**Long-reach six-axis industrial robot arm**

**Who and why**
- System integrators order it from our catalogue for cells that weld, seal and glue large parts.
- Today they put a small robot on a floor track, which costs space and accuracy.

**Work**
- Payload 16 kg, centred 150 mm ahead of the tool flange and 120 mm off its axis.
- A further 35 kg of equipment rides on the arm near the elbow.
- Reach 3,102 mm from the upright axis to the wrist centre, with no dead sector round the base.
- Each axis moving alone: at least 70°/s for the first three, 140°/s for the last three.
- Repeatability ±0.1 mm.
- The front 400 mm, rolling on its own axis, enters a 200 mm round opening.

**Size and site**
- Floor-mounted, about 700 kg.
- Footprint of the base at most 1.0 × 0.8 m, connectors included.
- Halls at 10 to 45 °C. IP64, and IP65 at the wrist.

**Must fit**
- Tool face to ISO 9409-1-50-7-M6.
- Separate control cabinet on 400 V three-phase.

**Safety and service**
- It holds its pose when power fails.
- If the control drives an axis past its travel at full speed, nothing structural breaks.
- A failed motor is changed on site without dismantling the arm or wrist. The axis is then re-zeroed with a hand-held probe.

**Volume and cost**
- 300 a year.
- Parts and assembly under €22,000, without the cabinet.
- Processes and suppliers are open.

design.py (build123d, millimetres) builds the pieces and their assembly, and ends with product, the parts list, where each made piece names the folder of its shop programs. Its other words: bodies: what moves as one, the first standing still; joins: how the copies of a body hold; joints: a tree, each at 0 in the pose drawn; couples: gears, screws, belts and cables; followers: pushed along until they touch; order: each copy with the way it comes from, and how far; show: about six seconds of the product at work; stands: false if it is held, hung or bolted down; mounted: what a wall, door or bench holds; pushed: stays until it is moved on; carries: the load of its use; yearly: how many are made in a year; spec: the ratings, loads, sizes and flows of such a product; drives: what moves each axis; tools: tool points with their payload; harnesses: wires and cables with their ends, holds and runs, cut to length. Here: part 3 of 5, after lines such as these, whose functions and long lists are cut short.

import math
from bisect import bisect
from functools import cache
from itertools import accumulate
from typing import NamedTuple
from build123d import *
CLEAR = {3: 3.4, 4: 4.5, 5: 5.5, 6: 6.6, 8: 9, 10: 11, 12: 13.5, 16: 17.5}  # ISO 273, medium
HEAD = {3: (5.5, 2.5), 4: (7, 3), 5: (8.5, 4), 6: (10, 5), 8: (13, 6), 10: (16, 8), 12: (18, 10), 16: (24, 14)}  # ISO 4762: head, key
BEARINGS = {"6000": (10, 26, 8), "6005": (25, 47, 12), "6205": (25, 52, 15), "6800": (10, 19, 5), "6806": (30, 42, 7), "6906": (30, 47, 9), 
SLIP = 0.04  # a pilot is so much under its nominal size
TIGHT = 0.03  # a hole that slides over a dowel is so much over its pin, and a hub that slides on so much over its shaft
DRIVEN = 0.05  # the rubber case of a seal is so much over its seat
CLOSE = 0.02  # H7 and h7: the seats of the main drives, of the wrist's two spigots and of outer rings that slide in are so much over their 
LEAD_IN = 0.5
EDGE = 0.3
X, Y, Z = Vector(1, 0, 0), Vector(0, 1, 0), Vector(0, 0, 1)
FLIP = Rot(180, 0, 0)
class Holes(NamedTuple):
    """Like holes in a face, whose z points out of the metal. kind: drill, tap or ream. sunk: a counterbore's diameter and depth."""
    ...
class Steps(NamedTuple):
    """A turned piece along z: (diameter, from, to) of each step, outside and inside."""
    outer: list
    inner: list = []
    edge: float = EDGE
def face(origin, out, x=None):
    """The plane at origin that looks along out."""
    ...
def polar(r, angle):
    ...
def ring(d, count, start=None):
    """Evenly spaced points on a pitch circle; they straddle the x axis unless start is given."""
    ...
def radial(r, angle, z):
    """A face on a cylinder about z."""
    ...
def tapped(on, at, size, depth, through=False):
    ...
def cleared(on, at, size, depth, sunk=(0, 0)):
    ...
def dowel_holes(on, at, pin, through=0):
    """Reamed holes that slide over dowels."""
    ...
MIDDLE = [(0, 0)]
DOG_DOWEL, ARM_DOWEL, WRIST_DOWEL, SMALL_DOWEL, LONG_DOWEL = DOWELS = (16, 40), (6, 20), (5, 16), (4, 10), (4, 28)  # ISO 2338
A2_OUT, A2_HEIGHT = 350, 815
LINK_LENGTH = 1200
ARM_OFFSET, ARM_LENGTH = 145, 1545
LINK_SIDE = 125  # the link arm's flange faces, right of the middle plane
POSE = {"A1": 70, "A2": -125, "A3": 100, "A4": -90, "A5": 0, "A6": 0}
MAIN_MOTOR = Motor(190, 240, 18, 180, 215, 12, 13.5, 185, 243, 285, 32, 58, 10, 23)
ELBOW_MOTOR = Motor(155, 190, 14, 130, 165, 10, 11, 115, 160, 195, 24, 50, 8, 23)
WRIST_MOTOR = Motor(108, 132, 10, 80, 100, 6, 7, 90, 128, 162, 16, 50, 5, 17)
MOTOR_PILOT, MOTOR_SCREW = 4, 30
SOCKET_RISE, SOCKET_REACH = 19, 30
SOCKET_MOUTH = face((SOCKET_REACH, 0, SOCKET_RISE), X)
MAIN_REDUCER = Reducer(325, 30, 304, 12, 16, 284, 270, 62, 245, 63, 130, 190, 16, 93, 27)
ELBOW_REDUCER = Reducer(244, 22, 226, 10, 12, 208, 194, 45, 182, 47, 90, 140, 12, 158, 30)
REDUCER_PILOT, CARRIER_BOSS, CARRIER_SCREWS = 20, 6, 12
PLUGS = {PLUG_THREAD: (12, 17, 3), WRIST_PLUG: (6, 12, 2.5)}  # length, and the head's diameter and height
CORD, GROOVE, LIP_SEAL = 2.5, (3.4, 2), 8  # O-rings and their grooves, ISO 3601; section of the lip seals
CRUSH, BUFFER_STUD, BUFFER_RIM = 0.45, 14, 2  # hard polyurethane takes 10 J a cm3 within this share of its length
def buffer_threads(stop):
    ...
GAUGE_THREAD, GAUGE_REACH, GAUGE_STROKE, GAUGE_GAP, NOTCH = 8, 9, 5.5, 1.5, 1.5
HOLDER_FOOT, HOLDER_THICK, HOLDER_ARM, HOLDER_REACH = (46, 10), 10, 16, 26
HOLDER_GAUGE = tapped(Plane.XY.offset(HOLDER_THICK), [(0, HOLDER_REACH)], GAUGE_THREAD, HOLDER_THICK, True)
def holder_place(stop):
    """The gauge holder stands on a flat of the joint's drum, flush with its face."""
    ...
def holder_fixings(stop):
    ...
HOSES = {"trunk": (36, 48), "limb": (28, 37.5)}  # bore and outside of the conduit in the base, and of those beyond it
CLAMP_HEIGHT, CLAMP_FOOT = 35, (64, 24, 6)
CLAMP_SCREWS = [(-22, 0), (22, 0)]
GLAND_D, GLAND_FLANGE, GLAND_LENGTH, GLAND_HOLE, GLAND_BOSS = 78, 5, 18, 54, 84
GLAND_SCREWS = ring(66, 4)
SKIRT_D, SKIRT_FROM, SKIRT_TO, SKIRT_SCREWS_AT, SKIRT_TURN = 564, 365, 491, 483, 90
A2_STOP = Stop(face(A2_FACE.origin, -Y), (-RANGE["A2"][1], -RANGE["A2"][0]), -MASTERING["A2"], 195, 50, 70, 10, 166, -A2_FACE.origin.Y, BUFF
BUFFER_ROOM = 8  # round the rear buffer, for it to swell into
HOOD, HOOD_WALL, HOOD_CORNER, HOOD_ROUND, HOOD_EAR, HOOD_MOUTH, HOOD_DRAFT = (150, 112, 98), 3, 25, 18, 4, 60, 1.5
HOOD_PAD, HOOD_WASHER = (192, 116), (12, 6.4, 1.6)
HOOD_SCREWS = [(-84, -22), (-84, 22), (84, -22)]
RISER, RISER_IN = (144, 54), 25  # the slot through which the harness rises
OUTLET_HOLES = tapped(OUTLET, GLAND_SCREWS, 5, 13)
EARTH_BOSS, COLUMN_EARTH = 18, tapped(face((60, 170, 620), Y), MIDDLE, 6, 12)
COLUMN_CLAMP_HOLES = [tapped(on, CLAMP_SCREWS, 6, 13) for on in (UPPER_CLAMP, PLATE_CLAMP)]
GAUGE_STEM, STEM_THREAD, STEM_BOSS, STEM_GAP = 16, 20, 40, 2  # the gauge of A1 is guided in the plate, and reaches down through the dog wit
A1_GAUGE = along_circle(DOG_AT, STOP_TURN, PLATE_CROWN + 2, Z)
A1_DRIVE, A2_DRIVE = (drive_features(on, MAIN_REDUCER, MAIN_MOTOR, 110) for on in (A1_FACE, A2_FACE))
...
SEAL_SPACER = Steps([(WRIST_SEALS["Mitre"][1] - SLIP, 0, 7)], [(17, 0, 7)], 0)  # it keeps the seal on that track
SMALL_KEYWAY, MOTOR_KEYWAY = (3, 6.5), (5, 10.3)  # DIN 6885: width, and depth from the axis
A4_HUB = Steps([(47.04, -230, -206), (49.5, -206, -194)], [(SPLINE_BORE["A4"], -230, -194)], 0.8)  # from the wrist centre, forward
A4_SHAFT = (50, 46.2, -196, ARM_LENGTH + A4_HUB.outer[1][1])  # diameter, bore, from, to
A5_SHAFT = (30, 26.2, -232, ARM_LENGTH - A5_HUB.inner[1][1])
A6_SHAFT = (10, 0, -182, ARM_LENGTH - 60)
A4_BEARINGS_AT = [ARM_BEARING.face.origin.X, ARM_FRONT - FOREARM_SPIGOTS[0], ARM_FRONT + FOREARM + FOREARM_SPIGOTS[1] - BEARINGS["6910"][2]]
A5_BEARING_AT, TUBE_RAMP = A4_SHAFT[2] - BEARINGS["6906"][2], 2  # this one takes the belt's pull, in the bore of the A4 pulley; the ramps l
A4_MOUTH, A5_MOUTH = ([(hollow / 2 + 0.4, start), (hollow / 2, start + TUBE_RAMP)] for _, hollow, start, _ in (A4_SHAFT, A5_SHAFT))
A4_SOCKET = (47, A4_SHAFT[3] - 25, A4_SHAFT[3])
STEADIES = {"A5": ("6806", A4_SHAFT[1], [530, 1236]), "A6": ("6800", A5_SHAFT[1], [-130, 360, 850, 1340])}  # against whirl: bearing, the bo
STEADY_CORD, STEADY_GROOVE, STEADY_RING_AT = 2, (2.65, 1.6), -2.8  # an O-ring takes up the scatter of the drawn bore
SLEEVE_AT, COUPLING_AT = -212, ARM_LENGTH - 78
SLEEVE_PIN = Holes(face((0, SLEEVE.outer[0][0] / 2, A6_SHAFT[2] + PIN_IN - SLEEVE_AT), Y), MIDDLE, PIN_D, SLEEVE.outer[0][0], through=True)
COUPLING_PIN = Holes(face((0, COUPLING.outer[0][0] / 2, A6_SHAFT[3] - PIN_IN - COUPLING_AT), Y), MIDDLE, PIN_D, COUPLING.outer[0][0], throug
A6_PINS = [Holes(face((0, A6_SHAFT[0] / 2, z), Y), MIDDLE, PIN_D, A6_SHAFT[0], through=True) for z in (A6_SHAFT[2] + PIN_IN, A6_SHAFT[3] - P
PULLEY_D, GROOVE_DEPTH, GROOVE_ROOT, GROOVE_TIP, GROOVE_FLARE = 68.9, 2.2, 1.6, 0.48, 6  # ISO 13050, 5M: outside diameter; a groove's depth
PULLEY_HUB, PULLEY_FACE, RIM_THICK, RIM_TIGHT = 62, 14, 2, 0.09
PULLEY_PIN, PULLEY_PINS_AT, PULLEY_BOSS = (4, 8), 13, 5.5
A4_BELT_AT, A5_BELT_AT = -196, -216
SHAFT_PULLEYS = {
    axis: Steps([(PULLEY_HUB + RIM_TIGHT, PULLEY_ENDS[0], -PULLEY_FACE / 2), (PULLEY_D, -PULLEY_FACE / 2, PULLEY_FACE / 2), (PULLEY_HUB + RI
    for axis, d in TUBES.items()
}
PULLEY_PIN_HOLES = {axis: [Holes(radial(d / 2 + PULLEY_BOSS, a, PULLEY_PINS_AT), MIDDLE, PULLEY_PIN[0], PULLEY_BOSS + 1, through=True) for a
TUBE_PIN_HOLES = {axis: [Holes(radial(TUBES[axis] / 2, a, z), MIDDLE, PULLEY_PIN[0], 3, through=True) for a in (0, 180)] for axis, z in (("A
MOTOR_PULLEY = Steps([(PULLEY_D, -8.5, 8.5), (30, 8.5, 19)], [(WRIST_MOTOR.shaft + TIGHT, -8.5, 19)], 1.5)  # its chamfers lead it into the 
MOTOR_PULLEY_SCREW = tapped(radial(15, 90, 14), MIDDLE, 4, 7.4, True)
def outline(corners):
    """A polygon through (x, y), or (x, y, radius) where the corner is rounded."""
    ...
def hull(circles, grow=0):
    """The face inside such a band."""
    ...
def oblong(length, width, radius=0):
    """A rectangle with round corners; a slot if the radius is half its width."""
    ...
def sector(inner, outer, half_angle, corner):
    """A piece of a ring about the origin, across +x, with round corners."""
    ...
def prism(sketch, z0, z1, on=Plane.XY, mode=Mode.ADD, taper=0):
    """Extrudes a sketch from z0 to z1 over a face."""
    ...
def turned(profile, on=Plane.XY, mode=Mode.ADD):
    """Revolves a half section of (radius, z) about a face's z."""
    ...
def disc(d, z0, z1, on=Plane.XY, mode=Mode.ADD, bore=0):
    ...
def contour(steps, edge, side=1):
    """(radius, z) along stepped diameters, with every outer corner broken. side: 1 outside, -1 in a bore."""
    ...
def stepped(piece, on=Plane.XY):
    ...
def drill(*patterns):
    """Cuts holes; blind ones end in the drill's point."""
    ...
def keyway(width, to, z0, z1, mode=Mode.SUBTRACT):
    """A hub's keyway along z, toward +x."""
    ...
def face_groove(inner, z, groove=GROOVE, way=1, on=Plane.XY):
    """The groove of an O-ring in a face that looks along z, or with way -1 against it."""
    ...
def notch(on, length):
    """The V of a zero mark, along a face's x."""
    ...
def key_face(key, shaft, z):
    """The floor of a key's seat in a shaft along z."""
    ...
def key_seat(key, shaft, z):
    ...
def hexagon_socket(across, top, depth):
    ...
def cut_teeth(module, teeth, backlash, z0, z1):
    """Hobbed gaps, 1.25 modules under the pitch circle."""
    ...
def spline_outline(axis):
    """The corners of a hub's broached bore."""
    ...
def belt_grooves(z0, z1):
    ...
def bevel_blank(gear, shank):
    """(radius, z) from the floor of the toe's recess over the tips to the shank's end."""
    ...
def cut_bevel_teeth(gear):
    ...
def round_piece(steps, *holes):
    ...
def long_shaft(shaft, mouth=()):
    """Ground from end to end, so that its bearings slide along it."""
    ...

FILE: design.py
def make_a4_shaft():
    with BuildPart() as part:
        long_shaft(A4_SHAFT, A4_MOUTH)
        disc(*A4_SOCKET, mode=Mode.SUBTRACT)
        drill(*TUBE_PIN_HOLES["A4"])
    return part.part


def make_a5_shaft():
    with BuildPart() as part:
        long_shaft(A5_SHAFT, A5_MOUTH)
        drill(*TUBE_PIN_HOLES["A5"])
    return part.part


def make_a6_shaft():
    with BuildPart() as part:
        long_shaft(A6_SHAFT)
        drill(*A6_PINS)
    return part.part


def make_spline_hub(axis, blank):
    with BuildPart() as part:
        stepped(blank)
        prism(outline(spline_outline(axis)), blank.inner[0][1] - 1, blank.inner[0][2] + 1, mode=Mode.SUBTRACT)
    return part.part


def make_shaft_pulley(axis):
    with BuildPart() as part:
        stepped(SHAFT_PULLEYS[axis])
        belt_grooves(-PULLEY_FACE / 2, PULLEY_FACE / 2)
        drill(*PULLEY_PIN_HOLES[axis])
    return part.part


def make_motor_pulley():
    with BuildPart() as part:
        stepped(MOTOR_PULLEY)
        belt_grooves(*MOTOR_PULLEY.outer[0][1:])
        keyway(*MOTOR_KEYWAY, *MOTOR_PULLEY.inner[0][1:])
        drill(MOTOR_PULLEY_SCREW)
    return part.part


def make_spur_gear(teeth):
    with BuildPart() as part:
        stepped(SPURS[teeth])
        cut_teeth(SPUR_MODULE, teeth, SPUR_BACKLASH, 0, SPUR_WIDTH)
        keyway(*SMALL_KEYWAY, -SPUR_HUB, SPUR_WIDTH)
    return part.part


def make_idler_gear():
    with BuildPart() as part:
        stepped(IDLER)
        cut_teeth(SPUR_MODULE, SPUR_TEETH[1], SPUR_BACKLASH, *IDLER.outer[0][1:])
    return part.part


def solid_bevel(gear, shank, key_at):
    # Straight teeth, milled in fine steps and lapped in pairs, as the shop has no bevel generator
    blank = bevel_blank(gear, shank)
    turned([(0, blank[0][1]), *blank, (0, blank[-1][1])])
    cut_bevel_teeth(gear)
    key_seat(SMALL_KEY, shank[-1][0], key_at)


def make_mitre_gear():
    with BuildPart() as part:
        solid_bevel(MITRE, MITRE_SHANK, MITRE_KEY_AT)
        drill(MITRE_END)
    return part.part


def make_bevel_wheel():
    with BuildPart() as part:
        solid_bevel(WHEEL, WHEEL_SHANK, WHEEL_KEY_AT)
        drill(MITRE_END)
    return part.part


def pinion_bore():
    """(radius, z) of the bevel pinion's bore, from its toe."""
    return contour([(PINION_BORES[0], bevel_blank(PINION, PINION_SHANK)[0][1], MITRE_SEAT_TO), (PINION_BORES[1], MITRE_SEAT_TO, PINION_TO)], EDGE, -1)


def pinion_blank():
    """Its outside, which ends in the point of the spline."""
    (journal, _, step), spline = PINION_SHANK[1], SPLINE_D["A5"]
    return [*bevel_blank(PINION, PINION_SHANK[:2])[:-2], (journal / 2, step), (spline / 2, step), (spline / 2, PINION_TO - SPLINE_POINT), (SPLINE_ROOT["A5"] / 2, PINION_TO)]


def make_bevel_pinion():
    with BuildPart() as part:
        turned(pinion_blank() + pinion_bore()[::-1])
        disc(30, CLIP_AT, CLIP_AT + CLIP_GROOVE[1], mode=Mode.SUBTRACT, bore=CLIP_GROOVE[0])
        disc(30, *PINION_NECK, mode=Mode.SUBTRACT, bore=SPLINE_ROOT["A5"])
        r, (drop, run) = PINION_SHANK[1][0] / 2, PINION_RAMP
        turned([(r - drop, PINION_NECK[0]), (r + drop, PINION_NECK[0]), (r + drop, PINION_NECK[0] - 2 * run)], mode=Mode.SUBTRACT)
        cut_bevel_teeth(PINION)
        cut_teeth(SPLINE_MODULE, SPLINE_TEETH["A5"], SPLINE_PLAY, PINION_NECK[1], PINION_TO)
    return part.part


# ---- Sheet metal, moulding and board


def ring_sketch():
    """A plate of the trailing stop: its window toward +x, its tongue toward -x, and a flat beside each buffer."""
    flat, tip, back = A1_BUFFER_AT - A1_BUFFER.d / 2 - BUFFER_ROOM, A1_BUFFER_AT + A1_BUFFER.d / 2, A1_BUFFER.length / 2
    side = [(*(A1_BUFFER_FRAMES[0][0] * Pos(x, y)).position, *corner) for x, y, *corner in ((flat, 0), (flat, back, BUFFER_ROOM), (tip + 1, back, 2))]
    with BuildSketch() as sketch:
        Circle(RING_D / 2)
        for on, _ in A1_BUFFER_FRAMES:
            add(on * Pos(flat + RING_THICK / 2, 0) * oblong(RING_THICK, RING_D), mode=Mode.SUBTRACT)
        add(outline([(x, way * y, *corner) for way in (1, -1) for x, y, _, *corner in side[::way]]))
        add(sector(BASE_LUG[0] - 2 * RING_PLAY, RING_D, RING_TRAVEL + BASE_LUG[2], BASE_LUG[3]), mode=Mode.SUBTRACT)
        Circle(RING_NECK / 2 + RING_PLAY / 2, mode=Mode.SUBTRACT)
    return sketch.sketch


def make_trailing_ring():
    with BuildPart() as part:
        extrude(ring_sketch(), RING_THICK, dir=Z)
        drill(RING_PIN_HOLES, *RING_THREADS)
    return part.part


def half_shell(d, wall, z0, z1, screws_at):
    section = Rot(0, 0, -SHELL_SPAN / 2) * (Plane.XZ * outline([(d / 2 - wall, z0), (d / 2, z0), (d / 2, z1), (d / 2 - wall, z1)]))
    revolve(section, Axis.Z, SHELL_SPAN)
    drill(*[Holes(radial(d / 2, a, screws_at), MIDDLE, SHELL_HOLE, 2 * wall, through=True) for a in SHELL_SCREWS])


def make_front_drum():
    with BuildPart() as part:
        half_shell(DRUM_D, DRUM_SHEET, FOOT_HEIGHT, DRUM_TO, DRUM_SCREWS_AT)
    return part.part


def make_rear_drum():
    with BuildPart() as part:
        half_shell(DRUM_D, DRUM_SHEET, FOOT_HEIGHT, DRUM_TO, DRUM_SCREWS_AT)
        drill(Holes(radial(DRUM_D / 2, INLET_ANGLE, INLET_AT + BOX_LIFT), MIDDLE, GLAND_D, 3 * DRUM_SHEET, through=True))
    return part.part


def make_skirt():
    with BuildPart() as part:
        half_shell(SKIRT_D, SHEET, SKIRT_FROM, SKIRT_TO, SKIRT_SCREWS_AT)
    return part.part


def box_side(way):
    """Where the feedback cables pass from one box to the other."""
    return face((GROMMET_AT[0], way * BOX[1] / 2, GROMMET_AT[1]), Y * way)


def tray(way):
    """Floor and four folded walls, the short ones with a lip for the lid."""
    (x, y, top), r, t = (BOX[0] / 2, BOX[1] / 2, BOX[2]), BOX_BEND, SHEET
    lipped = [(x, 0, r + t), (x, top, r + t), (x - BOX_LIP, top), (x - BOX_LIP, top - t), (x - t, top - t, r), (x - t, t, r)]
    plain = [(y, 0, r + t), (y, top), (y - t, top), (y - t, t, r)]
    for half, on, bend, reach in ((plain, Plane.YZ, x - r - t, x), (lipped, Plane.XZ, y - r - t, y - t - BOX_SEAM)):
        prism(outline(half + [(-c[0], *c[1:]) for c in reversed(half)]), -bend, bend, on)
        wall = [(half[0][0], r + t + BOX_RELIEF), *half[1:-1], (half[-1][0], r + t + BOX_RELIEF)]
        for side in (1, -1):
            prism(outline([(side * c[0], *c[1:]) for c in wall]), -reach, reach, on)
    drill(cleared(BOX_FRONT, BOX_SCREWS, 8, t), Holes(box_side(way), MIDDLE, GROMMET_HOLE, t, through=True), LID_HOLES)


def make_connector_box():
    with BuildPart() as part:
        tray(-1)
        prism(oblong(*POWER_CUT, 2), -SHEET, 0, BOX_SOCKET, Mode.SUBTRACT)
        drill(Holes(BOX_INLET, MIDDLE, GLAND_HOLE, SHEET, through=True), INLET_HOLES, POWER_HOLES, EARTH_HOLES)
    return part.part


def make_board_box():
    with BuildPart() as part:
        tray(1)
        drill(Holes(BOX_SOCKET, MIDDLE, DATA_CUT, SHEET, through=True), Holes(BOX_PROBE, MIDDLE, PROBE_CUT, SHEET, through=True), DATA_HOLES, PROBE_HOLES, STANDOFF_HOLES)
    return part.part


def make_box_lid():
    with BuildPart() as part:
        extrude(oblong(*BOX[:2], 4), SHEET)
        with Locations(*LID_SCREWS):
            Hole(LID_HOLE / 2)
    return part.part


def make_lid_gasket():
    with BuildPart() as part:
        extrude(oblong(*BOX[:2], 4), LID_FOAM)
        extrude(oblong(*LID_OPENING, 4), LID_FOAM, mode=Mode.SUBTRACT)
        with Locations(*LID_SCREWS):
            Hole(LID_SPACER[0] / 2)
    return part.part


def make_belt_cover():
    with BuildPart() as part:
        extrude(oblong(*BELT_COVER), SHEET)
        with Locations(*BELT_COVER_SCREWS):
            Hole(CLEAR[4] / 2)
    return part.part


def make_belt_gasket():
    with BuildPart() as part:
        extrude(oblong(*BELT_COVER), BELT_GASKET)
        extrude(oblong(*BELT_WINDOW), BELT_GASKET, mode=Mode.SUBTRACT)
        with Locations(*BELT_COVER_SCREWS):
            Hole(CLEAR[4] / 2)
    return part.part


def hood_dome(less=0):
    """The hood's outside, or with less its inside."""
    with BuildPart() as dome:
        extrude(oblong(HOOD[0] - 2 * less, HOOD[1] - 2 * less, HOOD_CORNER - less), HOOD[2] - less, taper=HOOD_DRAFT)
        fillet(dome.edges().group_by(Axis.Z)[-1], HOOD_ROUND - less)
    return dome.part


def hood_room():
    """The hood's inside, with the arch that the hose leaves by."""
    r = RISER[1] / 2 - 1
    with BuildPart() as room:
        prism(hull([(0, -r, r + 3), (0, HOOD_MOUTH - r, r)]), -HOOD_CORNER + 1, HOOD_CORNER, face((HOOD[0] / 2, RISER_IN - 4, 0), X))
        add(hood_dome(), mode=Mode.INTERSECT)
        add(hood_dome(HOOD_WALL))
    return room.part


def make_cable_hood():
    with BuildPart() as part:
        add(hood_dome())
        extrude(oblong(HOOD_PAD[0] - 4, HOOD[1] - 30, 10), HOOD_EAR, taper=HOOD_DRAFT)
        add(hood_room(), mode=Mode.SUBTRACT)
        with Locations(*HOOD_SCREWS):
            Hole(CLEAR[6] / 2)
    return part.part


def make_resolver_board():
    with BuildPart() as part:
        extrude(oblong(*BOARD), BOARD_THICK)
        with Locations(*BOARD_SCREWS):
            Hole(BOARD_HOLE / 2)
    return part.part


# ---- Bought units: z points along the output shaft, from the mounting face
# Windings, discs, splines and their own bearings and seals are drawn as solid rings; oil and grease are left out


def motor_section(m, less=0):
    """A motor's square with its corners turned off."""
    with BuildSketch() as sketch:
        Rectangle(m.side - less, m.side - less)
        Circle(m.corners / 2 - less, mode=Mode.INTERSECT)
    return sketch.sketch


def motor_can(m, z0, z1, less=0):
    """A length of a motor's body, fluted at the corners for the driver."""
    with BuildSketch() as sketch:
        add(motor_section(m, less))
        with PolarLocations(m.circle / 2 + m.screw, 4, 45):
            Circle(2.2 * m.screw, mode=Mode.SUBTRACT)
    prism(sketch.sketch, z0, z1)


def socket_feet(m):
    """Where the power socket stands on the brake, and the feedback socket on the resolver."""
    return face((m.side / 2, 0, -(m.stator + m.brake) / 2), X), face((m.side / 2 - 2.5, 0, -(m.brake + m.length) / 2), X)


def make_motor_socket(m):
    """An angled socket that can be turned on its foot; its mouth looks along x."""
    with BuildPart() as part:
        extrude(oblong(m.socket + 4, m.socket + 4, 4), SOCKET_RISE + m.socket / 2 + 2)
        fillet(part.edges().group_by(Axis.Z)[-1], 1.5)
        disc(m.socket, -SOCKET_REACH, 0, SOCKET_MOUTH)
    return part.part


def make_motor_stator(m):
    with BuildPart() as part:
        prism(motor_section(m), -m.flange, 0)
        motor_can(m, -m.stator, -m.flange, 3)
        stepped(Steps([(m.pilot - CLOSE, -2, MOTOR_PILOT)], edge=1))
        disc(0.52 * m.side, -m.stator, -m.flange - 10, mode=Mode.SUBTRACT)
        disc(m.shaft + 4.06, -m.stator, MOTOR_PILOT, mode=Mode.SUBTRACT)
        drill(Holes(Plane.XY, ring(m.circle, 4), m.hole, m.flange, through=True))
        if m is not WRIST_MOTOR:
            face_groove(m.pilot + 1, 0)
    return part.part


def make_motor_rotor(m):
    with BuildPart() as part:
        stepped(Steps([(m.shaft, 12 - m.length, 10 - m.stator), (0.5 * m.side, 10 - m.stator, -m.flange - 10.1), (m.shaft + 4, -m.flange - 10.1, 0), (m.shaft, 0, m.reach)], edge=LEAD_IN))
        disc(0.5 * m.side, -m.stator - 12, -m.stator - 4)
        prism(oblong(m.reach - 12, m.key - SLIP, (m.key - SLIP) / 2), -3, 2, radial(m.shaft / 2, 0, m.reach / 2 + 4))
    return part.part


def make_motor_brake(m):
    with BuildPart() as part:
        motor_can(m, -m.brake, -m.stator)
        disc(0.52 * m.side, -m.stator - 12.2, -m.stator, mode=Mode.SUBTRACT)
        disc(m.shaft + 0.06, -m.brake, -m.stator, mode=Mode.SUBTRACT)
    return part.part


def make_motor_resolver(m):
    with BuildPart() as part:
        motor_can(m, 4 - m.length, -m.brake, 5)
        turned([(0, -m.length), (0.3 * m.side, -m.length), (0.34 * m.side, 4 - m.length), (0, 4 - m.length)])
        disc(m.shaft + 1, 10 - m.length, -m.brake, mode=Mode.SUBTRACT)
        disc(0.66 * m.side, 10 - m.length, -m.brake, mode=Mode.SUBTRACT, bore=52)
    return part.part


def make_reducer_case(g):
    nose = g.front - 10
    with BuildPart() as part:
        stepped(Steps([(g.body, 12 - g.back, -REDUCER_PILOT), (g.pilot - CLOSE, -REDUCER_PILOT, 0), (g.d, 0, g.flange), (g.pilot - 2, g.flange, nose)], edge=LEAD_IN))
        disc(g.carrier + 0.08, -g.back, nose, mode=Mode.SUBTRACT)
        disc(g.carrier + 10.08, -20.04, 20.04, mode=Mode.SUBTRACT)
        disc(g.carrier + 2 * LIP_SEAL, nose - LIP_SEAL, nose, mode=Mode.SUBTRACT)
        disc(g.pilot + 1, -REDUCER_PILOT / 2 - GROOVE[0] / 2, -REDUCER_PILOT / 2 + GROOVE[0] / 2, mode=Mode.SUBTRACT, bore=g.pilot - 2 * GROOVE[1])
        drill(cleared(Plane.XY.offset(g.flange), ring(g.circle, g.screws), g.screw, g.flange))
    return part.part


def carrier_holes(g):
    return tapped(Plane.XY.offset(g.front), ring(g.out_circle, CARRIER_SCREWS), g.out_screw, 28)


def make_reducer_carrier(g, m):
    with BuildPart() as part:
        stepped(Steps([(g.carrier, -g.back, -20), (g.carrier + 10, -20, 20), (g.carrier, 20, g.front), (g.boss - SLIP, g.front, g.front + CARRIER_BOSS)], [(m.shaft + 20, -g.back, -19.9), (m.shaft + 0.08, -19.9, 32), (12, 32, g.front + CARRIER_BOSS)], LEAD_IN))
        face_groove(g.boss + 10, g.front)
        drill(carrier_holes(g))
    return part.part

def make_reducer_input(g, m):
    start, deep = 0.1 - g.motor_at, m.reach + 2 - g.motor_at
    with BuildPart() as part:
        stepped(Steps([(m.shaft + 3, start, start + 5), (m.shaft + 18, start + 5, -20), (m.shaft, -20, 30)]))
        disc(m.shaft + TIGHT, start, deep, mode=Mode.SUBTRACT)
        keyway(m.key, m.shaft / 2 + 2.3, start, deep)
    return part.part


A4_OUTPUT_HOLES = tapped(Plane.XY.offset(A4_OUTPUT_AT), A4_OUTPUT_SCREWS, 5, 15.5)
A5_OUTPUT_HOLES = tapped(Plane.XY.offset(A5_OUTPUT_AT), A5_OUTPUT_SCREWS, 5, 9)
A6_OUTPUT_HOLES = tapped(Plane.XY.offset(A6_OUTPUT_AT), A6_OUTPUT_SCREWS, 4, 9)
A4_OUTPUT_DOWEL = dowel_holes(A4_OUTPUT_HOLES.face, [(x, -y) for x, y in BODY_DOWEL.at], WRIST_DOWEL)
A5_OUTPUT_DOWELS = dowel_holes(A5_OUTPUT_HOLES.face, SIDE_DOWELS[0].at, WRIST_DOWEL)._replace(d=WRIST_DOWEL[0] + SLIP)  # four enter at once
A6_OUTPUT_DOWEL = dowel_holes(A6_OUTPUT_HOLES.face, TOOL_DOWEL.at, SMALL_DOWEL)


def make_a4_reducer_case():
    a, b = A4_CASE_AT, A4_CASE_AT + A4_CASE_FLANGE
    with BuildPart() as part:
        stepped(Steps([(100, a - 17, a - 6), (WRIST_BORE - SLIP, a - 6, a), (WRIST_D, a, b)], [(45.06, a - 17, a - 10), (90.06, a - 10, a + 3), (100.06, a + 3, b - 3), (90.06, b - 3, b)]))
        face_groove(WRIST_O_RINGS["A4 case"], a, WRIST_GROOVE, -1)
        drill(cleared(Plane.XY.offset(b), A4_CASE_SCREWS, 5, A4_CASE_FLANGE), dowel_holes(Plane.XY.offset(b), WRIST_HOUSING_DOWELS[1].at, LONG_DOWEL, A4_CASE_FLANGE))
    return part.part


def make_a4_reducer_output():
    a, b, c = A4_CASE_AT, A4_CASE_AT + A4_CASE_FLANGE, A4_OUTPUT_AT
    end, (_, seal, width) = c + WAVE_PILOT, WRIST_SEALS["Pinion"]
    shoulder = -PINION_SEAL_AT - width
    with BuildPart() as part:
        stepped(Steps([(90, a - 9, a + 3.04), (100, a + 3.04, b - 3.04), (90, b - 3.04, b + 1), (BODY_FLANGE_D, b + 1, c), (BEARINGS["6205"][1] - CLOSE, c, end)], [(80.5, a - 9, a + 6), (45.06, a + 6, shoulder - 2), (seal - 4, shoulder - 2, shoulder), (seal, shoulder, end)]))
        face_groove(WRIST_O_RINGS["A4 output"], c, WRIST_GROOVE)
        drill(A4_OUTPUT_HOLES, A4_OUTPUT_DOWEL)
    return part.part


def make_a4_reducer_input():
    a, spline_to, tip, root = A4_CASE_AT, A4_HUB.outer[1][2] + 1.5, SPLINE_D["A4"], SPLINE_ROOT["A4"]
    with BuildPart() as part:
        stepped(Steps([(tip, A4_INPUT_AT, spline_to), (45, spline_to, a - 9.9), (80, a - 9.9, a + 5.9), (45, a + 5.9, A4_OUTPUT_AT - 9)], [(36, A4_INPUT_AT, A4_OUTPUT_AT - 9)]))
        turned([(root / 2, A4_INPUT_AT), (tip, A4_INPUT_AT), (tip - root / 2, A4_INPUT_AT + 2 * SPLINE_POINT)], mode=Mode.SUBTRACT)
        cut_teeth(SPLINE_MODULE, SPLINE_TEETH["A4"], SPLINE_PLAY, A4_INPUT_AT, spline_to)
    return part.part


def wave_case(start, nose, d, pilot, body, output, screws, dowel, pin):
    """The circular spline and outer race of a strain-wave unit."""
    stepped(Steps([(pilot - SLIP, start - WAVE_PILOT, start), (d, start, start + WAVE_FLANGE), (body, start + WAVE_FLANGE, nose)], [(20.06, start - WAVE_PILOT, start + 2), (output + 4.06, start + 2, start + 10), (output + 0.06, start + 10, nose)]))
    flange = Plane.XY.offset(start + WAVE_FLANGE)
    drill(cleared(flange, screws, 5, WAVE_FLANGE), dowel_holes(flange, dowel.at, pin, WAVE_FLANGE))


def wave_output(start, hub_to, end, output, pilot=0):
    """The flexspline and inner race."""
    stepped(Steps([(output + 4, start + 2.04, start + 9.96), (output, start + 9.96, end)]))
    if pilot:
        disc(TOOL_FLANGE.inner[0][0] - SLIP, end, end + pilot)
    for d, z0, z1 in ((output - 5.5, start, start + 12), (20.06, start, hub_to + 1), (END_WAY, start, end), (END_CAP[0], end + pilot - END_CAP[1], end + pilot)):
        disc(d, z0, z1, mode=Mode.SUBTRACT)


def wave_generator(start, hub, hub_to, output):
    stepped(Steps([(20, hub, start + 2.1), (output - 6, start + 2.1, start + 11.9), (20, start + 11.9, hub_to)], [(10 + TIGHT, hub, hub_to)]))
    keyway(*SMALL_KEYWAY, hub, hub_to)


def make_a5_reducer_case():
    with BuildPart() as part:
        wave_case(HEAD_HALF, A5_OUTPUT_AT - 4, 106, A5_PILOT, 84, A5_OUTPUT_D, A5_CASE_SCREWS, HEAD_DOWEL, WRIST_DOWEL)
        notch(face((*A5_GAUGE.at[0], A5_OUTPUT_AT - 4), Z), 9)
        face_groove(WRIST_O_RINGS["A5 case"], HEAD_HALF, WRIST_GROOVE, -1)
    return part.part


def make_a5_reducer_output():
    with BuildPart() as part:
        wave_output(HEAD_HALF, HUB_TO, A5_OUTPUT_AT, A5_OUTPUT_D - SLIP)
        drill(A5_OUTPUT_HOLES, A5_OUTPUT_DOWELS)
    return part.part


def make_a5_reducer_input():
    with BuildPart() as part:
        wave_generator(HEAD_HALF, WHEEL_SEAT, HUB_TO, A5_OUTPUT_D)
    return part.part


def make_a6_reducer_case():
    with BuildPart() as part:
        wave_case(NOSE_AT, A6_OUTPUT_AT - 1.5, NOSE_D, A6_PILOT, 70, 50, A6_CASE_SCREWS, NOSE_DOWELS, LONG_DOWEL)
        face_groove(WRIST_O_RINGS["A6 case"], NOSE_AT, WRIST_GROOVE, -1)
    return part.part


def make_a6_reducer_output():
    with BuildPart() as part:
        wave_output(NOSE_AT, TRANSFER_AT + HUB_TO, A6_OUTPUT_AT, 50, WAVE_PILOT)
        drill(A6_OUTPUT_HOLES, A6_OUTPUT_DOWEL)
    return part.part


def make_a6_reducer_input():
    with BuildPart() as part:
        wave_generator(NOSE_AT, TRANSFER_AT + MITRE_BEARINGS_AT[0], TRANSFER_AT + HUB_TO, 50)
    return part.part


# ---- Standard parts


def make_ring(d, bore, width):
    with BuildPart() as part:
        disc(d, 0, width, bore=bore)
    return part.part


def raceway(kind, play=0):
    """The steps of the face between a bearing's rings; the row of balls goes with the inner one."""
    bore, d, width = BEARINGS[kind]
    land, balls = bore + 0.32 * (d - bore) + play, bore + 0.75 * (d - bore) + play
    a, b = width / 4 - play / 4, 3 * width / 4 + play / 4
    return [(land, 0, a), (balls, a, b), (land, b, width)]


def make_inner_ring(kind):
    return round_piece(Steps(raceway(kind), [(BEARINGS[kind][0], 0, BEARINGS[kind][2])], 0))


def make_outer_ring(kind):
    _, d, width = BEARINGS[kind]
    with BuildPart() as part:
        turned(contour([(d, 0, width)], EDGE) + contour(raceway(kind, 0.1), 0)[::-1])
    return part.part


def shank(d, length):
    turned([(0, 0), (d / 2, 0), (d / 2, 0.1 * d - length), (0.4 * d, -length), (0, -length)])


def make_cap_screw(d, length):
    head, key = HEAD[d]
    with BuildPart() as part:
        turned([(0, 0), (head / 2, 0), (head / 2, 0.9 * d), (head / 2 - 0.1 * d, d), (0, d)])
        shank(d, length)
        hexagon_socket(key, d, 0.55 * d)
    return part.part


def make_button_screw(d, length):
    head = {3: 5.7, 4: 7.6, 5: 9.5, 6: 10.5}[d]
    with BuildPart() as part:
        turned([(0, 0), (head / 2, 0), (head / 2, 0.1 * d), (0.32 * head, 0.55 * d), (0, 0.55 * d)])
        shank(d, length)
        hexagon_socket({3: 2, 4: 2.5, 5: 3, 6: 4}[d], 0.55 * d, 0.35 * d)
    return part.part


def make_set_screw(d, length):
    with BuildPart() as part:
        shank(d, length)
        hexagon_socket(d / 2, 0, d / 2)
    return part.part


def make_clinch_nut(size):
    neck, body, height = CLINCH[size]
    return round_piece(Steps([(neck, -CLINCH_SHANK, 0), (body, 0, height)], [(size, -CLINCH_SHANK, height)], 0))


def make_earth_stud():
    with BuildPart() as part:
        turned([(0, 0), (3, 0), (3, 15.4), (2.4, 16), (0, 16)])
    return part.part


def make_earth_nut():
    with BuildPart() as part:
        with BuildSketch():
            RegularPolygon(5, 6, major_radius=False)
        extrude(amount=5.2)
        turned([(3, 0), (4.9, 0), (6, 0.7), (6, 4.5), (4.9, 5.2), (3, 5.2)], mode=Mode.INTERSECT)
    return part.part


def make_earth_bar():
    with BuildPart() as part:
        extrude(oblong(*EARTH_BAR[:2]), EARTH_FOOT)
        extrude(oblong(EARTH_TERMINALS * EARTH_PITCH, EARTH_BAR[1]), EARTH_BAR[2])
        with GridLocations(EARTH_SPAN, 0, 2, 1):
            Hole(CLEAR[6] / 2)
    return part.part


def make_pin(d, length):
    return round_piece(Steps([(d, 0, length)], edge=d / 12))


def make_circlip():
    with BuildPart() as part:
        disc(30, 0, 1.2, bore=CLIP_GROOVE[0])
        keyway(3, 16, 0, 1.2)
        with Locations(*[polar(13.5, a) for a in (-14, 14)]):
            Hole(0.9)
    return part.part


def make_key(key):
    with BuildPart() as part:
        extrude(oblong(key[1], key[0], key[0] / 2), key[0])
    return part.part


def o_rings(g, m):
    """The bores of a main drive's three O-rings."""
    return {"case": g.pilot - 2 * GROOVE[1], "carrier": g.boss + 10, "motor": m.pilot + 1}


def make_o_ring(bore, cord=CORD):
    with BuildPart() as part:
        Torus((bore + cord) / 2, cord / 2)
    return part.part


def make_lip_seal(shaft, seat, width):
    """Its open side, at z = 0, faces the oil; its rubber case is tight in the seat."""
    r, out, wall = shaft / 2, (seat + DRIVEN) / 2, min((seat - shaft) / 2, width) / 4
    with BuildPart() as part:
        turned([(out, 0), (out, width), (r + wall / 2, width), (r - 0.2, wall), (r + 0.75 * wall, wall / 2), (r + 1.25 * wall, width - wall), (out - wall, width - wall), (out - wall, 0)])
    return part.part


def make_main_seal(g):
    return make_lip_seal(g.carrier, g.carrier + 2 * LIP_SEAL, LIP_SEAL)


def make_end_cap():
    return round_piece(Steps([(END_CAP[0] + DRIVEN, 0, END_CAP[1])]))


def make_oil_plug(thread):
    length, head, height = PLUGS[thread]
    with BuildPart() as part:
        disc(head, 0, height)
        shank(thread, length)
        hexagon_socket(thread / 2, height, 0.6 * thread)
    return part.part


def make_gauge_cartridge(reach, thread=GAUGE_THREAD, stem=4.9):
    """Its pin is drawn at rest, held back by its spring."""
    with BuildPart() as part:
        with BuildSketch():
            RegularPolygon({GAUGE_THREAD: 11, STEM_THREAD: 24}[thread] / 2, 6, major_radius=False)
        extrude(amount=4)
        stepped(Steps([(10, 3, 10)], edge=1))
        shank(thread, 8)
        turned([(0, 0), (stem / 2, 0), (stem / 2, 2 - reach), (1.2, 2 - reach), (0.2, -reach), (0, -reach)])
    return part.part


def make_buffer(buffer, reach=BUFFER_STUD, edge=4):
    with BuildPart() as part:
        turned([(0, 0), (buffer.d / 2, 0), (buffer.d / 2, buffer.length, edge), (0, buffer.length)])
        shank(buffer.stud, reach)
    return part.part


def make_belt():
    # The belt is drawn as its back, without the teeth
    wheels = [(0, 0, PULLEY_D / 2), (BELT_CENTRES, 0, PULLEY_D / 2)]
    with BuildPart() as part:
        extrude(hull(wheels, BELT_BACK), BELT_WIDTH / 2, both=True)
        extrude(hull(wheels), BELT_WIDTH / 2, both=True, mode=Mode.SUBTRACT)
    return part.part


CLAMP_THREADS = tapped(face((0, 0, 0), -Z), CLAMP_SCREWS, 6, CLAMP_FOOT[2] + 4, True)


def make_hose_clamp(hose, threaded=False):
    foot = CLAMP_THREADS.depth if threaded else CLAMP_FOOT[2]
    with BuildPart() as part:
        extrude(oblong(*CLAMP_FOOT[:2], 5), foot)
        extrude(oblong(20, CLAMP_FOOT[1] - 2), CLAMP_HEIGHT)
        disc(HOSES[hose][1] + 8, -11, 11, face((0, 0, CLAMP_HEIGHT), X))
        disc(HOSES[hose][1], -11, 11, face((0, 0, CLAMP_HEIGHT), X), Mode.SUBTRACT)
        drill(CLAMP_THREADS if threaded else cleared(CLAMP_THREADS.face, CLAMP_SCREWS, 6, foot))
    return part.part


def make_hose_gland(hose):
    with BuildPart() as part:
        stepped(Steps([(GLAND_D, 0, GLAND_FLANGE), (HOSES[hose][1] + 7, GLAND_FLANGE, GLAND_LENGTH)], [(HOSES[hose][1], 0, GLAND_LENGTH)], 1))
        drill(cleared(Plane.XY.offset(GLAND_FLANGE), GLAND_SCREWS, 5, GLAND_FLANGE))
    return part.part


def make_tie_mount():
    length, width, height = SADDLE
    with BuildPart() as part:
        prism(Pos((length - width) / 2, 0) * oblong(length, width, 3), 0, SADDLE_FOOT)
        prism(Pos(length / 2, 0) * oblong(width, width), 0, height)
        prism(Pos(length / 2, 0) * oblong(8, width), SADDLE_FOOT, height - 2.5, mode=Mode.SUBTRACT)
        Hole(CLEAR[6] / 2)
    return part.part


def make_grommet():
    grip = 2 * SHEET + BOX_GAP
    return round_piece(Steps([(GROMMET_HOLE + 6, -2, 0), (GROMMET_HOLE, 0, grip), (GROMMET_HOLE + 6, grip, grip + 2)], [(GROMMET_BORE, -2, grip + 2)], LEAD_IN))


def make_power_socket():
    with BuildPart() as part:
        extrude(oblong(113, 43, 4), 4)
        extrude(oblong(93, 43, 4), 29)
        prism(oblong(84, 35, 2), 12, 29, mode=Mode.SUBTRACT)
        prism(oblong(78, 33, 2), -14, 0)
        drill(cleared(Plane.XY.offset(4), POWER_SCREWS, 4, 4))
    return part.part


def make_flange_socket(cut):
    with BuildPart() as part:
        extrude(oblong(26, 26, 3), 3)
        disc(cut - 0.4, -12, 8)
        disc(cut + 1.5, 8, cut + 2, bore=cut - 3)
        drill(cleared(Plane.XY.offset(3), DATA_SCREWS, 3, 3))
    return part.part


# ---- Where every copy stands, and the order in which it goes in

ELBOW_TURN = Pos(LINK_LENGTH, 0, 0) * Rot(0, POSE["A3"], 0)
BASE = Rot(0, 0, -POSE["A1"])
COLUMN = Location()
SHOULDER = Pos(A2_OUT, 0, A2_HEIGHT) * Rot(0, POSE["A2"], 0)
LINK = SHOULDER * Pos(0, -LINK_SIDE, 0) * Rot(90, 0, 0)
ARM = SHOULDER * ELBOW_TURN
SHAFTS = ARM * face((0, 0, ARM_OFFSET), X, Z).location
CUFF = ARM * Pos(ARM_LENGTH, 0, ARM_OFFSET)
WRIST = CUFF * Rot(POSE["A4"], 0, 0)
SWING = WRIST * Rot(0, POSE["A5"], 0)
AHEAD, BACK = (WRIST * face((0, 0, 0), X * side).location for side in (1, -1))

PLACES, BODIES, JOINS, SCREWS = {}, {"base": []}, [], {}
MOTORS, MOTOR_PLACES, SOCKETS, REDUCERS = {}, {}, {}, {}


def point(frame, *at):
    return [round(v, 3) for v in (frame * Pos(*at)).position]


def way(frame, *along):
    return [round(v, 6) for v in ((frame * Pos(*(along or Z))).position - frame.position).normalized()]


def axial(frame, out, x=None, origin=(0, 0, 0)):
    return frame * face(origin, out, x).location


def put(name, body, *places):
    """Lists copies of a piece on a body, and gives their names."""
    known = PLACES.setdefault(name, [])
    names = [f"{name}-{len(known) + k + 1}" for k in range(len(places))]
    known += places
    BODIES.setdefault(body, []).extend(names)
    return names


def join(first, second, how):
    JOINS.extend([a, second[0], how] for a in first)


def step(names, frame, travel, along=Z):
    return {"put": names, "from": way(frame, *along), "travel": travel}


def group(name, *steps):
    return {"group": name, "steps": list(steps)}


def heads(frame, holes, lift=0):
    """Where heads bear on a hole pattern, or so far over it."""
    return [frame * holes.face.location * Pos(*at, lift - holes.sunk[1]) for at in holes.at]


def screws(body, frame, holes, d, length, lift=0, kind="Cap", travel=0):
    # Cap screws are of class 12.9; on and in cast aluminium they are tightened as 6.8, to 200 MPa under the head at most, and dowels take the torque. Every screw goes in with thread locker, for which no join is listed
    name = f"{kind} screw M{d}x{length}"
    SCREWS[name] = f"{dict(Cap='ISO4762', Button='ISO7380', Set='ISO4026')[kind]} M{d}x{length}"
    return step(put(name, body, *heads(frame, holes, lift)), frame * holes.face.location, travel or length + 2)


def from_aside(straight, *moves):
    """Screws that are first brought in line, each by its own move or all by the same."""
    return [{"put": [name], "path": [list(Vector(straight["from"]) * straight["travel"]), list(moves[k % len(moves)])]} for k, name in enumerate(straight["put"])]


def screwed_in(name, body, frame, holes):
    return step(put(name, body, *heads(frame, holes)), frame * holes.face.location, 16)


def dowels(pin, frame, seats, holder):
    """holder is the (body, copies) that they are pressed into."""
    pins = put(f"Dowel {pin[0]}x{pin[1]}", holder[0], *heads(frame, seats, -min(seats.depth, pin[1] / 2)))
    join(pins, holder[1], "press")
    return step(pins, frame * seats.face.location, pin[1])


def spring_pins(pin, frame, patterns, proud, holder):
    steps = []
    for holes in patterns:
        pins = put(f"Spring pin {pin[0]}x{pin[1]}", holder[0], *heads(frame, holes, proud - pin[1]))
        for copy in holder[1]:
            join(pins, [copy], "press")
        steps.append(step(pins, frame * holes.face.location, pin[1] + 2))
    return steps


def lip_seal(name, place, housing):
    seal = put(f"{name} seal", housing[0], place)
    join(seal, housing[1], "press")
    return seal


def shim(name, body, place, shank):
    return step(put(name, body, place * Pos(0, 0, shank[1][1])), place, shank[-1][2])


def bearing(kind, place, shaft, housing, inner_fit="press", outer_fit="press"):
    """Both rings; shaft and housing are (body, copies). Glue is retaining compound; with no outer fit that ring slides in its seat."""
    inner, outer = put(f"Bearing {kind} inner ring", shaft[0], place), put(f"Bearing {kind} outer ring", housing[0], place)
    join(inner, shaft[1], inner_fit)
    if outer_fit:
        join(outer, housing[1], outer_fit)
    return inner + outer


def motor(axis, size, m, place, body, rotor_body, turn=0):
    """Stator, rotor, brake, resolver and the two sockets of one motor."""
    feet = [place * foot.location * Rot(0, 0, turn) for foot in socket_feet(m)]
    parts = [put(f"{size} motor {part}", rotor_body if part == "rotor" else body, place)[0] for part in ("stator", "rotor", "brake", "resolver")]
    sockets = put(f"{size} motor socket", body, *feet)
    MOTORS[axis], MOTOR_PLACES[axis] = parts + sockets, place
    SOCKETS[axis] = [(copy, m.socket, foot * SOCKET_MOUTH.location) for copy, foot in zip(sockets, feet)]


def key_in(name, key, shaft, place, shank, z):
    """A key in its P9 seat; shaft is (body, copies)."""
    on = place * key_face(key, shank[-1][0], z).location
    copy = put(name, shaft[0], on)
    join(copy, shaft[1], "press")
    return step(copy, on, 10)


def main_drive(axis, size, g, m, frame, drive, body, output_body, motor_turn=0):
    """The steps that fit a main reducer to its casting, and those that fit its motor."""
    at = frame * drive["seat"].face.location
    case, carrier = put(f"{axis} reducer case", body, at), put(f"{axis} reducer carrier", output_body, at * Rot(0, 0, POSE[axis] * (1 if axis != "A2" else -1)))
    pinion = put(f"{axis} reducer input gear", f"{axis} rotor", at * Rot(0, 0, motor_turn))
    seal = put(f"{size} lip seal", body, at * Pos(0, 0, g.front - 10 - LIP_SEAL))
    join(seal, case, "press")
    motor(axis, size, m, at * Pos(0, 0, -g.motor_at) * Rot(0, 0, motor_turn), body, f"{axis} rotor")
    REDUCERS[axis] = pinion + carrier
    gearing = [
        group(f"{axis} reducer", {"put": case + carrier + pinion}, step(seal, at, 40),
              {"put": put(f"{size} case O-ring", body, at * Pos(0, 0, -REDUCER_PILOT / 2)), "in_place": "opened"},
              step(put(f"{size} carrier O-ring", output_body, at * Pos(0, 0, g.front - GROOVE[1] + CORD / 2)), at, 20)),
        step([f"@{axis} reducer"], at, g.motor_at + 120),
        screws(body, frame, drive["case"], g.screw, {12: 50, 10: 40}[g.screw], g.flange),
        screwed_in("Oil plug", body, frame, drive["plug"]),
    ]
    motoring = [
        group(f"{axis} motor", {"put": MOTORS[axis]}, step(put(f"{size} motor O-ring", body, MOTOR_PLACES[axis] * Pos(0, 0, CORD / 2 - GROOVE[1])), at, 80)),
        step([f"@{axis} motor"], at, 450, -Z),
        screws(body, frame, drive["motor"], m.screw, MOTOR_SCREW, m.flange),
    ]
    return gearing, motoring


def stops_and_gauge(axis, casting, frame, stop):
    body, (threaded, seat), place = casting[0], holder_fixings(stop), frame * holder_place(stop)
    return [
        *[screwed_in(f"{axis} buffer", body, frame, holes) for holes in buffer_threads(stop)], dowels(SMALL_DOWEL, frame, seat, casting),
        group(f"{axis} gauge", {"put": put("Gauge holder", body, place)}, screwed_in("Gauge cartridge", body, place, HOLDER_GAUGE)), step([f"@{axis} gauge"], place, 20, Y), screws(body, frame, threaded, 5, 20, HOLDER_FOOT[1]),
    ]


def hose_clamp(body, frame, holes, name="Trunk clamp"):
    at = frame * holes.face.location
    return [step(put(name, body, at), at, 40), screws(body, frame, holes, 6, 16, CLAMP_FOOT[2], "Button")]


def hose_gland(body, frame, holes, name="Hose gland", length=16):
    at = frame * holes.face.location
    return [step(put(name, body, at), at, 30), screws(body, frame, holes, 5, length, GLAND_FLANGE, "Button", 40)]


def mitre_unit(name, body, place, housing, sealed=False):
    """A mitre gear with its shim, its two bearings, their spacer and its key; a lip seal may run on the spacer."""
    gear = put("Mitre gear", body, place)
    first, second = (bearing("6800", place * Pos(0, 0, z), (body, gear), housing, outer_fit="glue") for z in MITRE_BEARINGS_AT)
    between = place * Pos(0, 0, MITRE_BEARINGS_AT[0] + BEARINGS["6800"][2])
    spacer = put("Mitre spacer", body, between)
    join(spacer, gear, "glue")
    steps = [{"put": gear}, shim("Gear shim", body, place, MITRE_SHANK), step(first, place, 45), step(spacer, place, 40)]
    if sealed:
        steps += [step(put("Seal spacer", housing[0], between), place, 40), step(lip_seal("Mitre", between * Pos(0, 0, SEAL_SPACER.outer[0][2]), housing), place, 35)]
    return [group(name, *steps, step(second, place, 30), key_in("Small key", SMALL_KEY, (body, gear), place, MITRE_SHANK, MITRE_KEY_AT)), step([f"@{name}"], place, 120, -Z)]


def end_screw(body, place):
    return [step(put("End washer", body, place * Pos(0, 0, HUB_TO)), place, 24), screws(body, place, MITRE_END, 4, 8, HUB_TO + END_WASHER[2] - MITRE_TO, "Button", 30)]


def end_cap(place, top, output):
    cap = put("End cap", output[0], place * Pos(0, 0, top - END_CAP[1]))
    join(cap, output[1], "press")
    return step(cap, place, 20)


def earth_screw(body, frame, holes):
    return [step(put("Lock washer", body, *heads(frame, holes)), frame * holes.face.location, 120), screws(body, frame, holes, 6, 12, LOCK_WASHER[2] + EARTH_LUG, "Button")]


def fit_base_and_column():
    a1_gearing, a1_motor = main_drive("A1", "Main", MAIN_REDUCER, MAIN_MOTOR, COLUMN, A1_DRIVE, "column", "base")
    a2_gearing, a2_motor = main_drive("A2", "Main", MAIN_REDUCER, MAIN_MOTOR, COLUMN, A2_DRIVE, "column", "link arm")
    base, column = put("Base", "base", BASE), put("Column", "column", COLUMN)
    layers = [BASE * RING_FACE.offset(k * RING_THICK).location for k in range(RING_PLATES)]
    plates = put("Trailing ring", "trailing ring", *layers)
    dog = [dowels(DOG_DOWEL, COLUMN, DOG_SEATS, ("column", column)), step(put("Stop dog", "column", DOG_FACE.location), COLUMN, 80, -Z), screws("column", DOG_FACE.location, DOG_HOLES[0], 16, 60, travel=150)]
    return [
        {"put": base}, *hose_clamp("base", BASE, BASE_CLAMP_HOLES),
        group("trailing ring", {"put": plates[:1]}, *[step([plate], BASE, 20) for plate in plates[1:]], *spring_pins(RING_PIN, layers[-1], [RING_PIN_HOLES], 0, ("trailing ring", plates))), step(["@trailing ring"], BASE, 80),
        group("column", {"put": column}, *a1_gearing, *dog, *hose_clamp("column", COLUMN, COLUMN_CLAMP_HOLES[0]), *hose_clamp("column", COLUMN, COLUMN_CLAMP_HOLES[1], "Hose clamp")),
        step(["@column"], COLUMN, 100), screws("base", BASE, BASE_CARRIER, 16, 110), screwed_in("Oil plug", "base", BASE, BASE_PLUG), *[screwed_in("A1 buffer", "trailing ring", layers[1], holes) for holes in RING_THREADS],
        step(put("Long gauge cartridge", "column", A1_GAUGE.location), COLUMN, 60), *a1_motor, *a2_gearing, *a2_motor, *stops_and_gauge("A2", ("column", column), COLUMN, A2_STOP),
        *hose_gland("column", COLUMN, OUTLET_HOLES), *earth_screw("column", COLUMN, COLUMN_EARTH),
    ]


def fit_link_arm():
    steps = [{"put": put("Link arm", "link arm", LINK)}]
    for on, holes, cup in zip(LINK_CLAMPS, LINK_CLAMP_HOLES, LINK_FLOORS):
        path = [Vector(way(LINK)) * -25, Vector(way(LINK, *X)) * (cup.origin.X - on.origin.X), Vector(way(LINK)) * 150]
        steps += [{"put": put("Link clamp", "link arm", LINK * on.location), "path": path}, screws("link arm", LINK, holes, 6, 25)]
    steps += [*[screwed_in("Oil plug", "link arm", LINK, holes) for holes in LINK_PLUGS], *earth_screw("link arm", LINK, LINK_EARTH)]
    return [group("link arm", *steps), step(["@link arm"], LINK, 200), screws("link arm", LINK, LINK_CARRIERS[0], 16, 50)]


def shaft_pulley(axis, place, tube):
    body = tube[0]
    pulley = put(f"{axis} pulley", body, place)
    rims = put("Pulley rim", body, place * Pos(0, 0, -PULLEY_FACE / 2 - RIM_THICK), place * Pos(0, 0, PULLEY_FACE / 2))
    join(rims, pulley, "press")
    join(pulley, tube[1], "press")
    pins = spring_pins(PULLEY_PIN, place, PULLEY_PIN_HOLES[axis], 0.7, (body, pulley + tube[1]))
    return [group(f"{axis} pulley", {"put": pulley}, step(rims[:1], place, 10, -Z), step(rims[1:], place, 20)), step([f"@{axis} pulley"], SHAFTS, 40, -Z), *pins]


def spline_hub(axis, place, tube):
    hub = put(f"{axis} spline hub", tube[0], place)
    join(hub, tube[1], "press")
    return step(hub, SHAFTS, 40)

def steadies(axis, shaft, tube):
    """The bearings of a nested shaft, each in a carrier whose O-ring grips the next tube."""
    steps, (kind, _, places) = [], STEADIES[axis]
    for k, z in reversed(list(enumerate(places))):
        at = SHAFTS * Pos(0, 0, z)
        carrier = put(f"{axis} bearing carrier", tube[0], at)
        grip = put(f"{axis} steady O-ring", tube[0], at * Pos(0, 0, STEADY_RING_AT))
        join(grip, tube[1], "press")
        join(grip, carrier, "press")
        rings = bearing(kind, at, shaft, (tube[0], carrier), "glue", "glue")
        steps += [group(f"{axis} steady {k + 1}", {"put": carrier}, step(rings, at, 15), {"put": grip, "in_place": "opened"}), step([f"@{axis} steady {k + 1}"], at, z + 280, -Z)]
    return steps


def fit_arm():
    a3_gearing, a3_motor = main_drive("A3", "Elbow", ELBOW_REDUCER, ELBOW_MOTOR, ARM, A3_DRIVE, "arm", "link arm", 90)
    fore, rear = ARM * FRONT_FACE.location, ARM * REAR_FACE.location
    housing, forearm = put("Arm housing", "arm", ARM), put("Forearm", "arm", fore)
    a4, a5, a6 = ((f"{axis} shaft", put(f"{axis} shaft", f"{axis} shaft", SHAFTS * Rot(0, 0, turn))) for axis, turn in (("A4", 180), ("A5", 180), ("A6", 0)))
    # The rear bearing locates the tube, and the outer rings of the other two slide: warm, the arm grows 0.5 mm more than the steel.
    rings = [bearing("6910", SHAFTS * Pos(0, 0, A4_BEARINGS_AT[0]), a4, ("arm", housing), "glue")]
    rings += [bearing("6910", SHAFTS * Pos(0, 0, z), a4, ("arm", forearm), "glue", None) for z in A4_BEARINGS_AT[1:]]
    belt_rings = bearing("6906", SHAFTS * Pos(0, 0, A5_BEARING_AT), a5, (a4[0], ["A4 pulley-1"]), "glue", "glue")
    ends = []
    for name, z, holes, along in (("Push-on sleeve", SLEEVE_AT, SLEEVE_PIN, -Z), ("A6 coupling", COUPLING_AT, COUPLING_PIN, Z)):
        at = SHAFTS * Pos(0, 0, z)
        sleeve, pin = put(name, "A6 shaft", at), put("Spring pin 3x16", "A6 shaft", *heads(at, holes, -holes.depth / 2 - 8))
        join(pin, a6[1], "press")
        ends += [step(sleeve, at, 40, along), step(pin, at, 30, Y)]
    return [
        group(
            "arm", {"put": housing}, screws("arm", ARM, ARM_BLANK, 6, 10, -BLANK_SUNK, "Set", 30),
            step(rings[0], rear, 80), step(put("End washer", "arm", *heads(ARM, KEEPER_HOLES)), rear, 60), screws("arm", ARM, KEEPER_HOLES, 4, 8, END_WASHER[2], "Button", 70),
            group("A4 shaft", {"put": a4[1]}, spline_hub("A4", AHEAD, a4), *shaft_pulley("A4", SHAFTS * Pos(0, 0, A4_BELT_AT), a4)), step(["@A4 shaft"], rear, 1620),
            step(rings[1], fore, 920), dowels(ARM_DOWEL, ARM, ARM_FOREARM_DOWEL, ("arm", housing)), step(forearm, fore, 920), screws("arm", fore, FOREARM_HOLES[0], 8, 45), step(rings[2], fore, 130),
            group("A5 shaft", {"put": a5[1]}, spline_hub("A5", BACK, a5), *steadies("A5", a5, a4), step(belt_rings, rear, 80), *shaft_pulley("A5", SHAFTS * Pos(0, 0, A5_BELT_AT) * FLIP, a5)), step(["@A5 shaft"], rear, 1680),
            group("A6 shaft", {"put": a6[1]}, *steadies("A6", a6, a5), *ends), step(["@A6 shaft"], rear, 1780),
            dowels(ARM_DOWEL, ARM, ARM_DOWELS, ("arm", housing)),
            *a3_gearing, *a3_motor, *stops_and_gauge("A3", ("arm", housing), ARM, A3_STOP), *hose_gland("arm", ARM, CROSSING_HOLES[0]), *hose_gland("arm", ARM, CROSSING_HOLES[1]),
            step(put("Tie mount", "arm", *[ARM * holes.face.location for holes in SADDLE_HOLES]), ARM, 240, Y), *[screws("arm", ARM, holes, 6, 12, SADDLE_FOOT, "Button", 240) for holes in SADDLE_HOLES],
        ),
        step(["@arm"], LINK, 200, -Z), screws("link arm", LINK, LINK_CARRIERS[1], 12, 40),
    ]


def fit_wrist_motors():
    """They follow the wrist, so that the long shafts turn freely while it is pushed on. Each belt is held open through its window."""
    rear = ARM * REAR_FACE.location
    belts, motors = [], []
    for axis, (x, y) in WRIST_MOTORS.items():
        at = axial(rear, -Z, {"A4": -Y, "A5": -X, "A6": Y}[axis], (x, y, MOTOR_PLATE))
        motor(axis, "Wrist", WRIST_MOTOR, at, "arm", *(("A6 shaft", 180) if axis == "A6" else (f"{axis} rotor", 0)))
        steps = [{"put": MOTORS[axis]}]
        if axis != "A6":
            plane = ARM_BACK - (A4_BELT_AT if axis == "A4" else A5_BELT_AT)
            wheel = at * Pos(0, 0, MOTOR_PLATE - plane) * (FLIP if axis == "A4" else Location())
            steps += [step(put("Motor pulley", f"{axis} rotor", wheel), at, 50), screws(f"{axis} rotor", wheel, MOTOR_PULLEY_SCREW, 4, 5, -2, "Set")]
            belts += [{"put": put("Toothed belt", "arm", rear * Pos(0, 0, plane) * Rot(0, 0, math.degrees(math.atan2(y, x)))), "in_place": "threaded"}]
        motors += [group(f"{axis} motor", *steps), step([f"@{axis} motor"], rear, 80)]
        holes, under_head = PLATE_MOTOR_HOLES[axis], WRIST_MOTOR.flange
        if axis != "A6":
            motors += [step(put("Motor washer", "arm", *heads(rear, holes, under_head)), rear, WRIST_MOTOR.length)]
            under_head += MOTOR_WASHER[2]
        motors += [screws("arm", rear, holes, holes.d, 20, under_head)]
    covers = []
    for holes in BELT_COVER_HOLES:
        at = ARM * holes.face.location
        covers += [step(put("Belt gasket", "arm", at), at, 30), step(put("Belt cover", "arm", at * Pos(0, 0, BELT_GASKET_GAP)), at, 30), screws("arm", ARM, holes, 4, 12, BELT_GASKET_GAP + SHEET, "Button")]
    return [*belts, step(put("Motor plate", "arm", rear), rear, 30), screws("arm", rear, PLATE_HOLES, 6, 20), *motors, *covers]


def wave_unit(axis, place, body, output_body, input_body, key=0, case=0):
    """The three parts of a strain-wave unit."""
    parts = put(f"{axis} circular spline", body, place * Rot(0, 0, case)) + put(f"{axis} flexspline", output_body, place) + put(f"{axis} wave generator", input_body, place * Rot(0, 0, key))
    REDUCERS[axis] = parts[:0:-1]
    return parts


def wrist_o_ring(where, body, place, z, side=-1):
    """An O-ring, laid in the groove of a face at z that looks to this side."""
    return step(put(f"{where} O-ring", body, place * Pos(0, 0, z + side * (WRIST_CORD / 2 - WRIST_GROOVE[1]))), place, 60, Z * side)
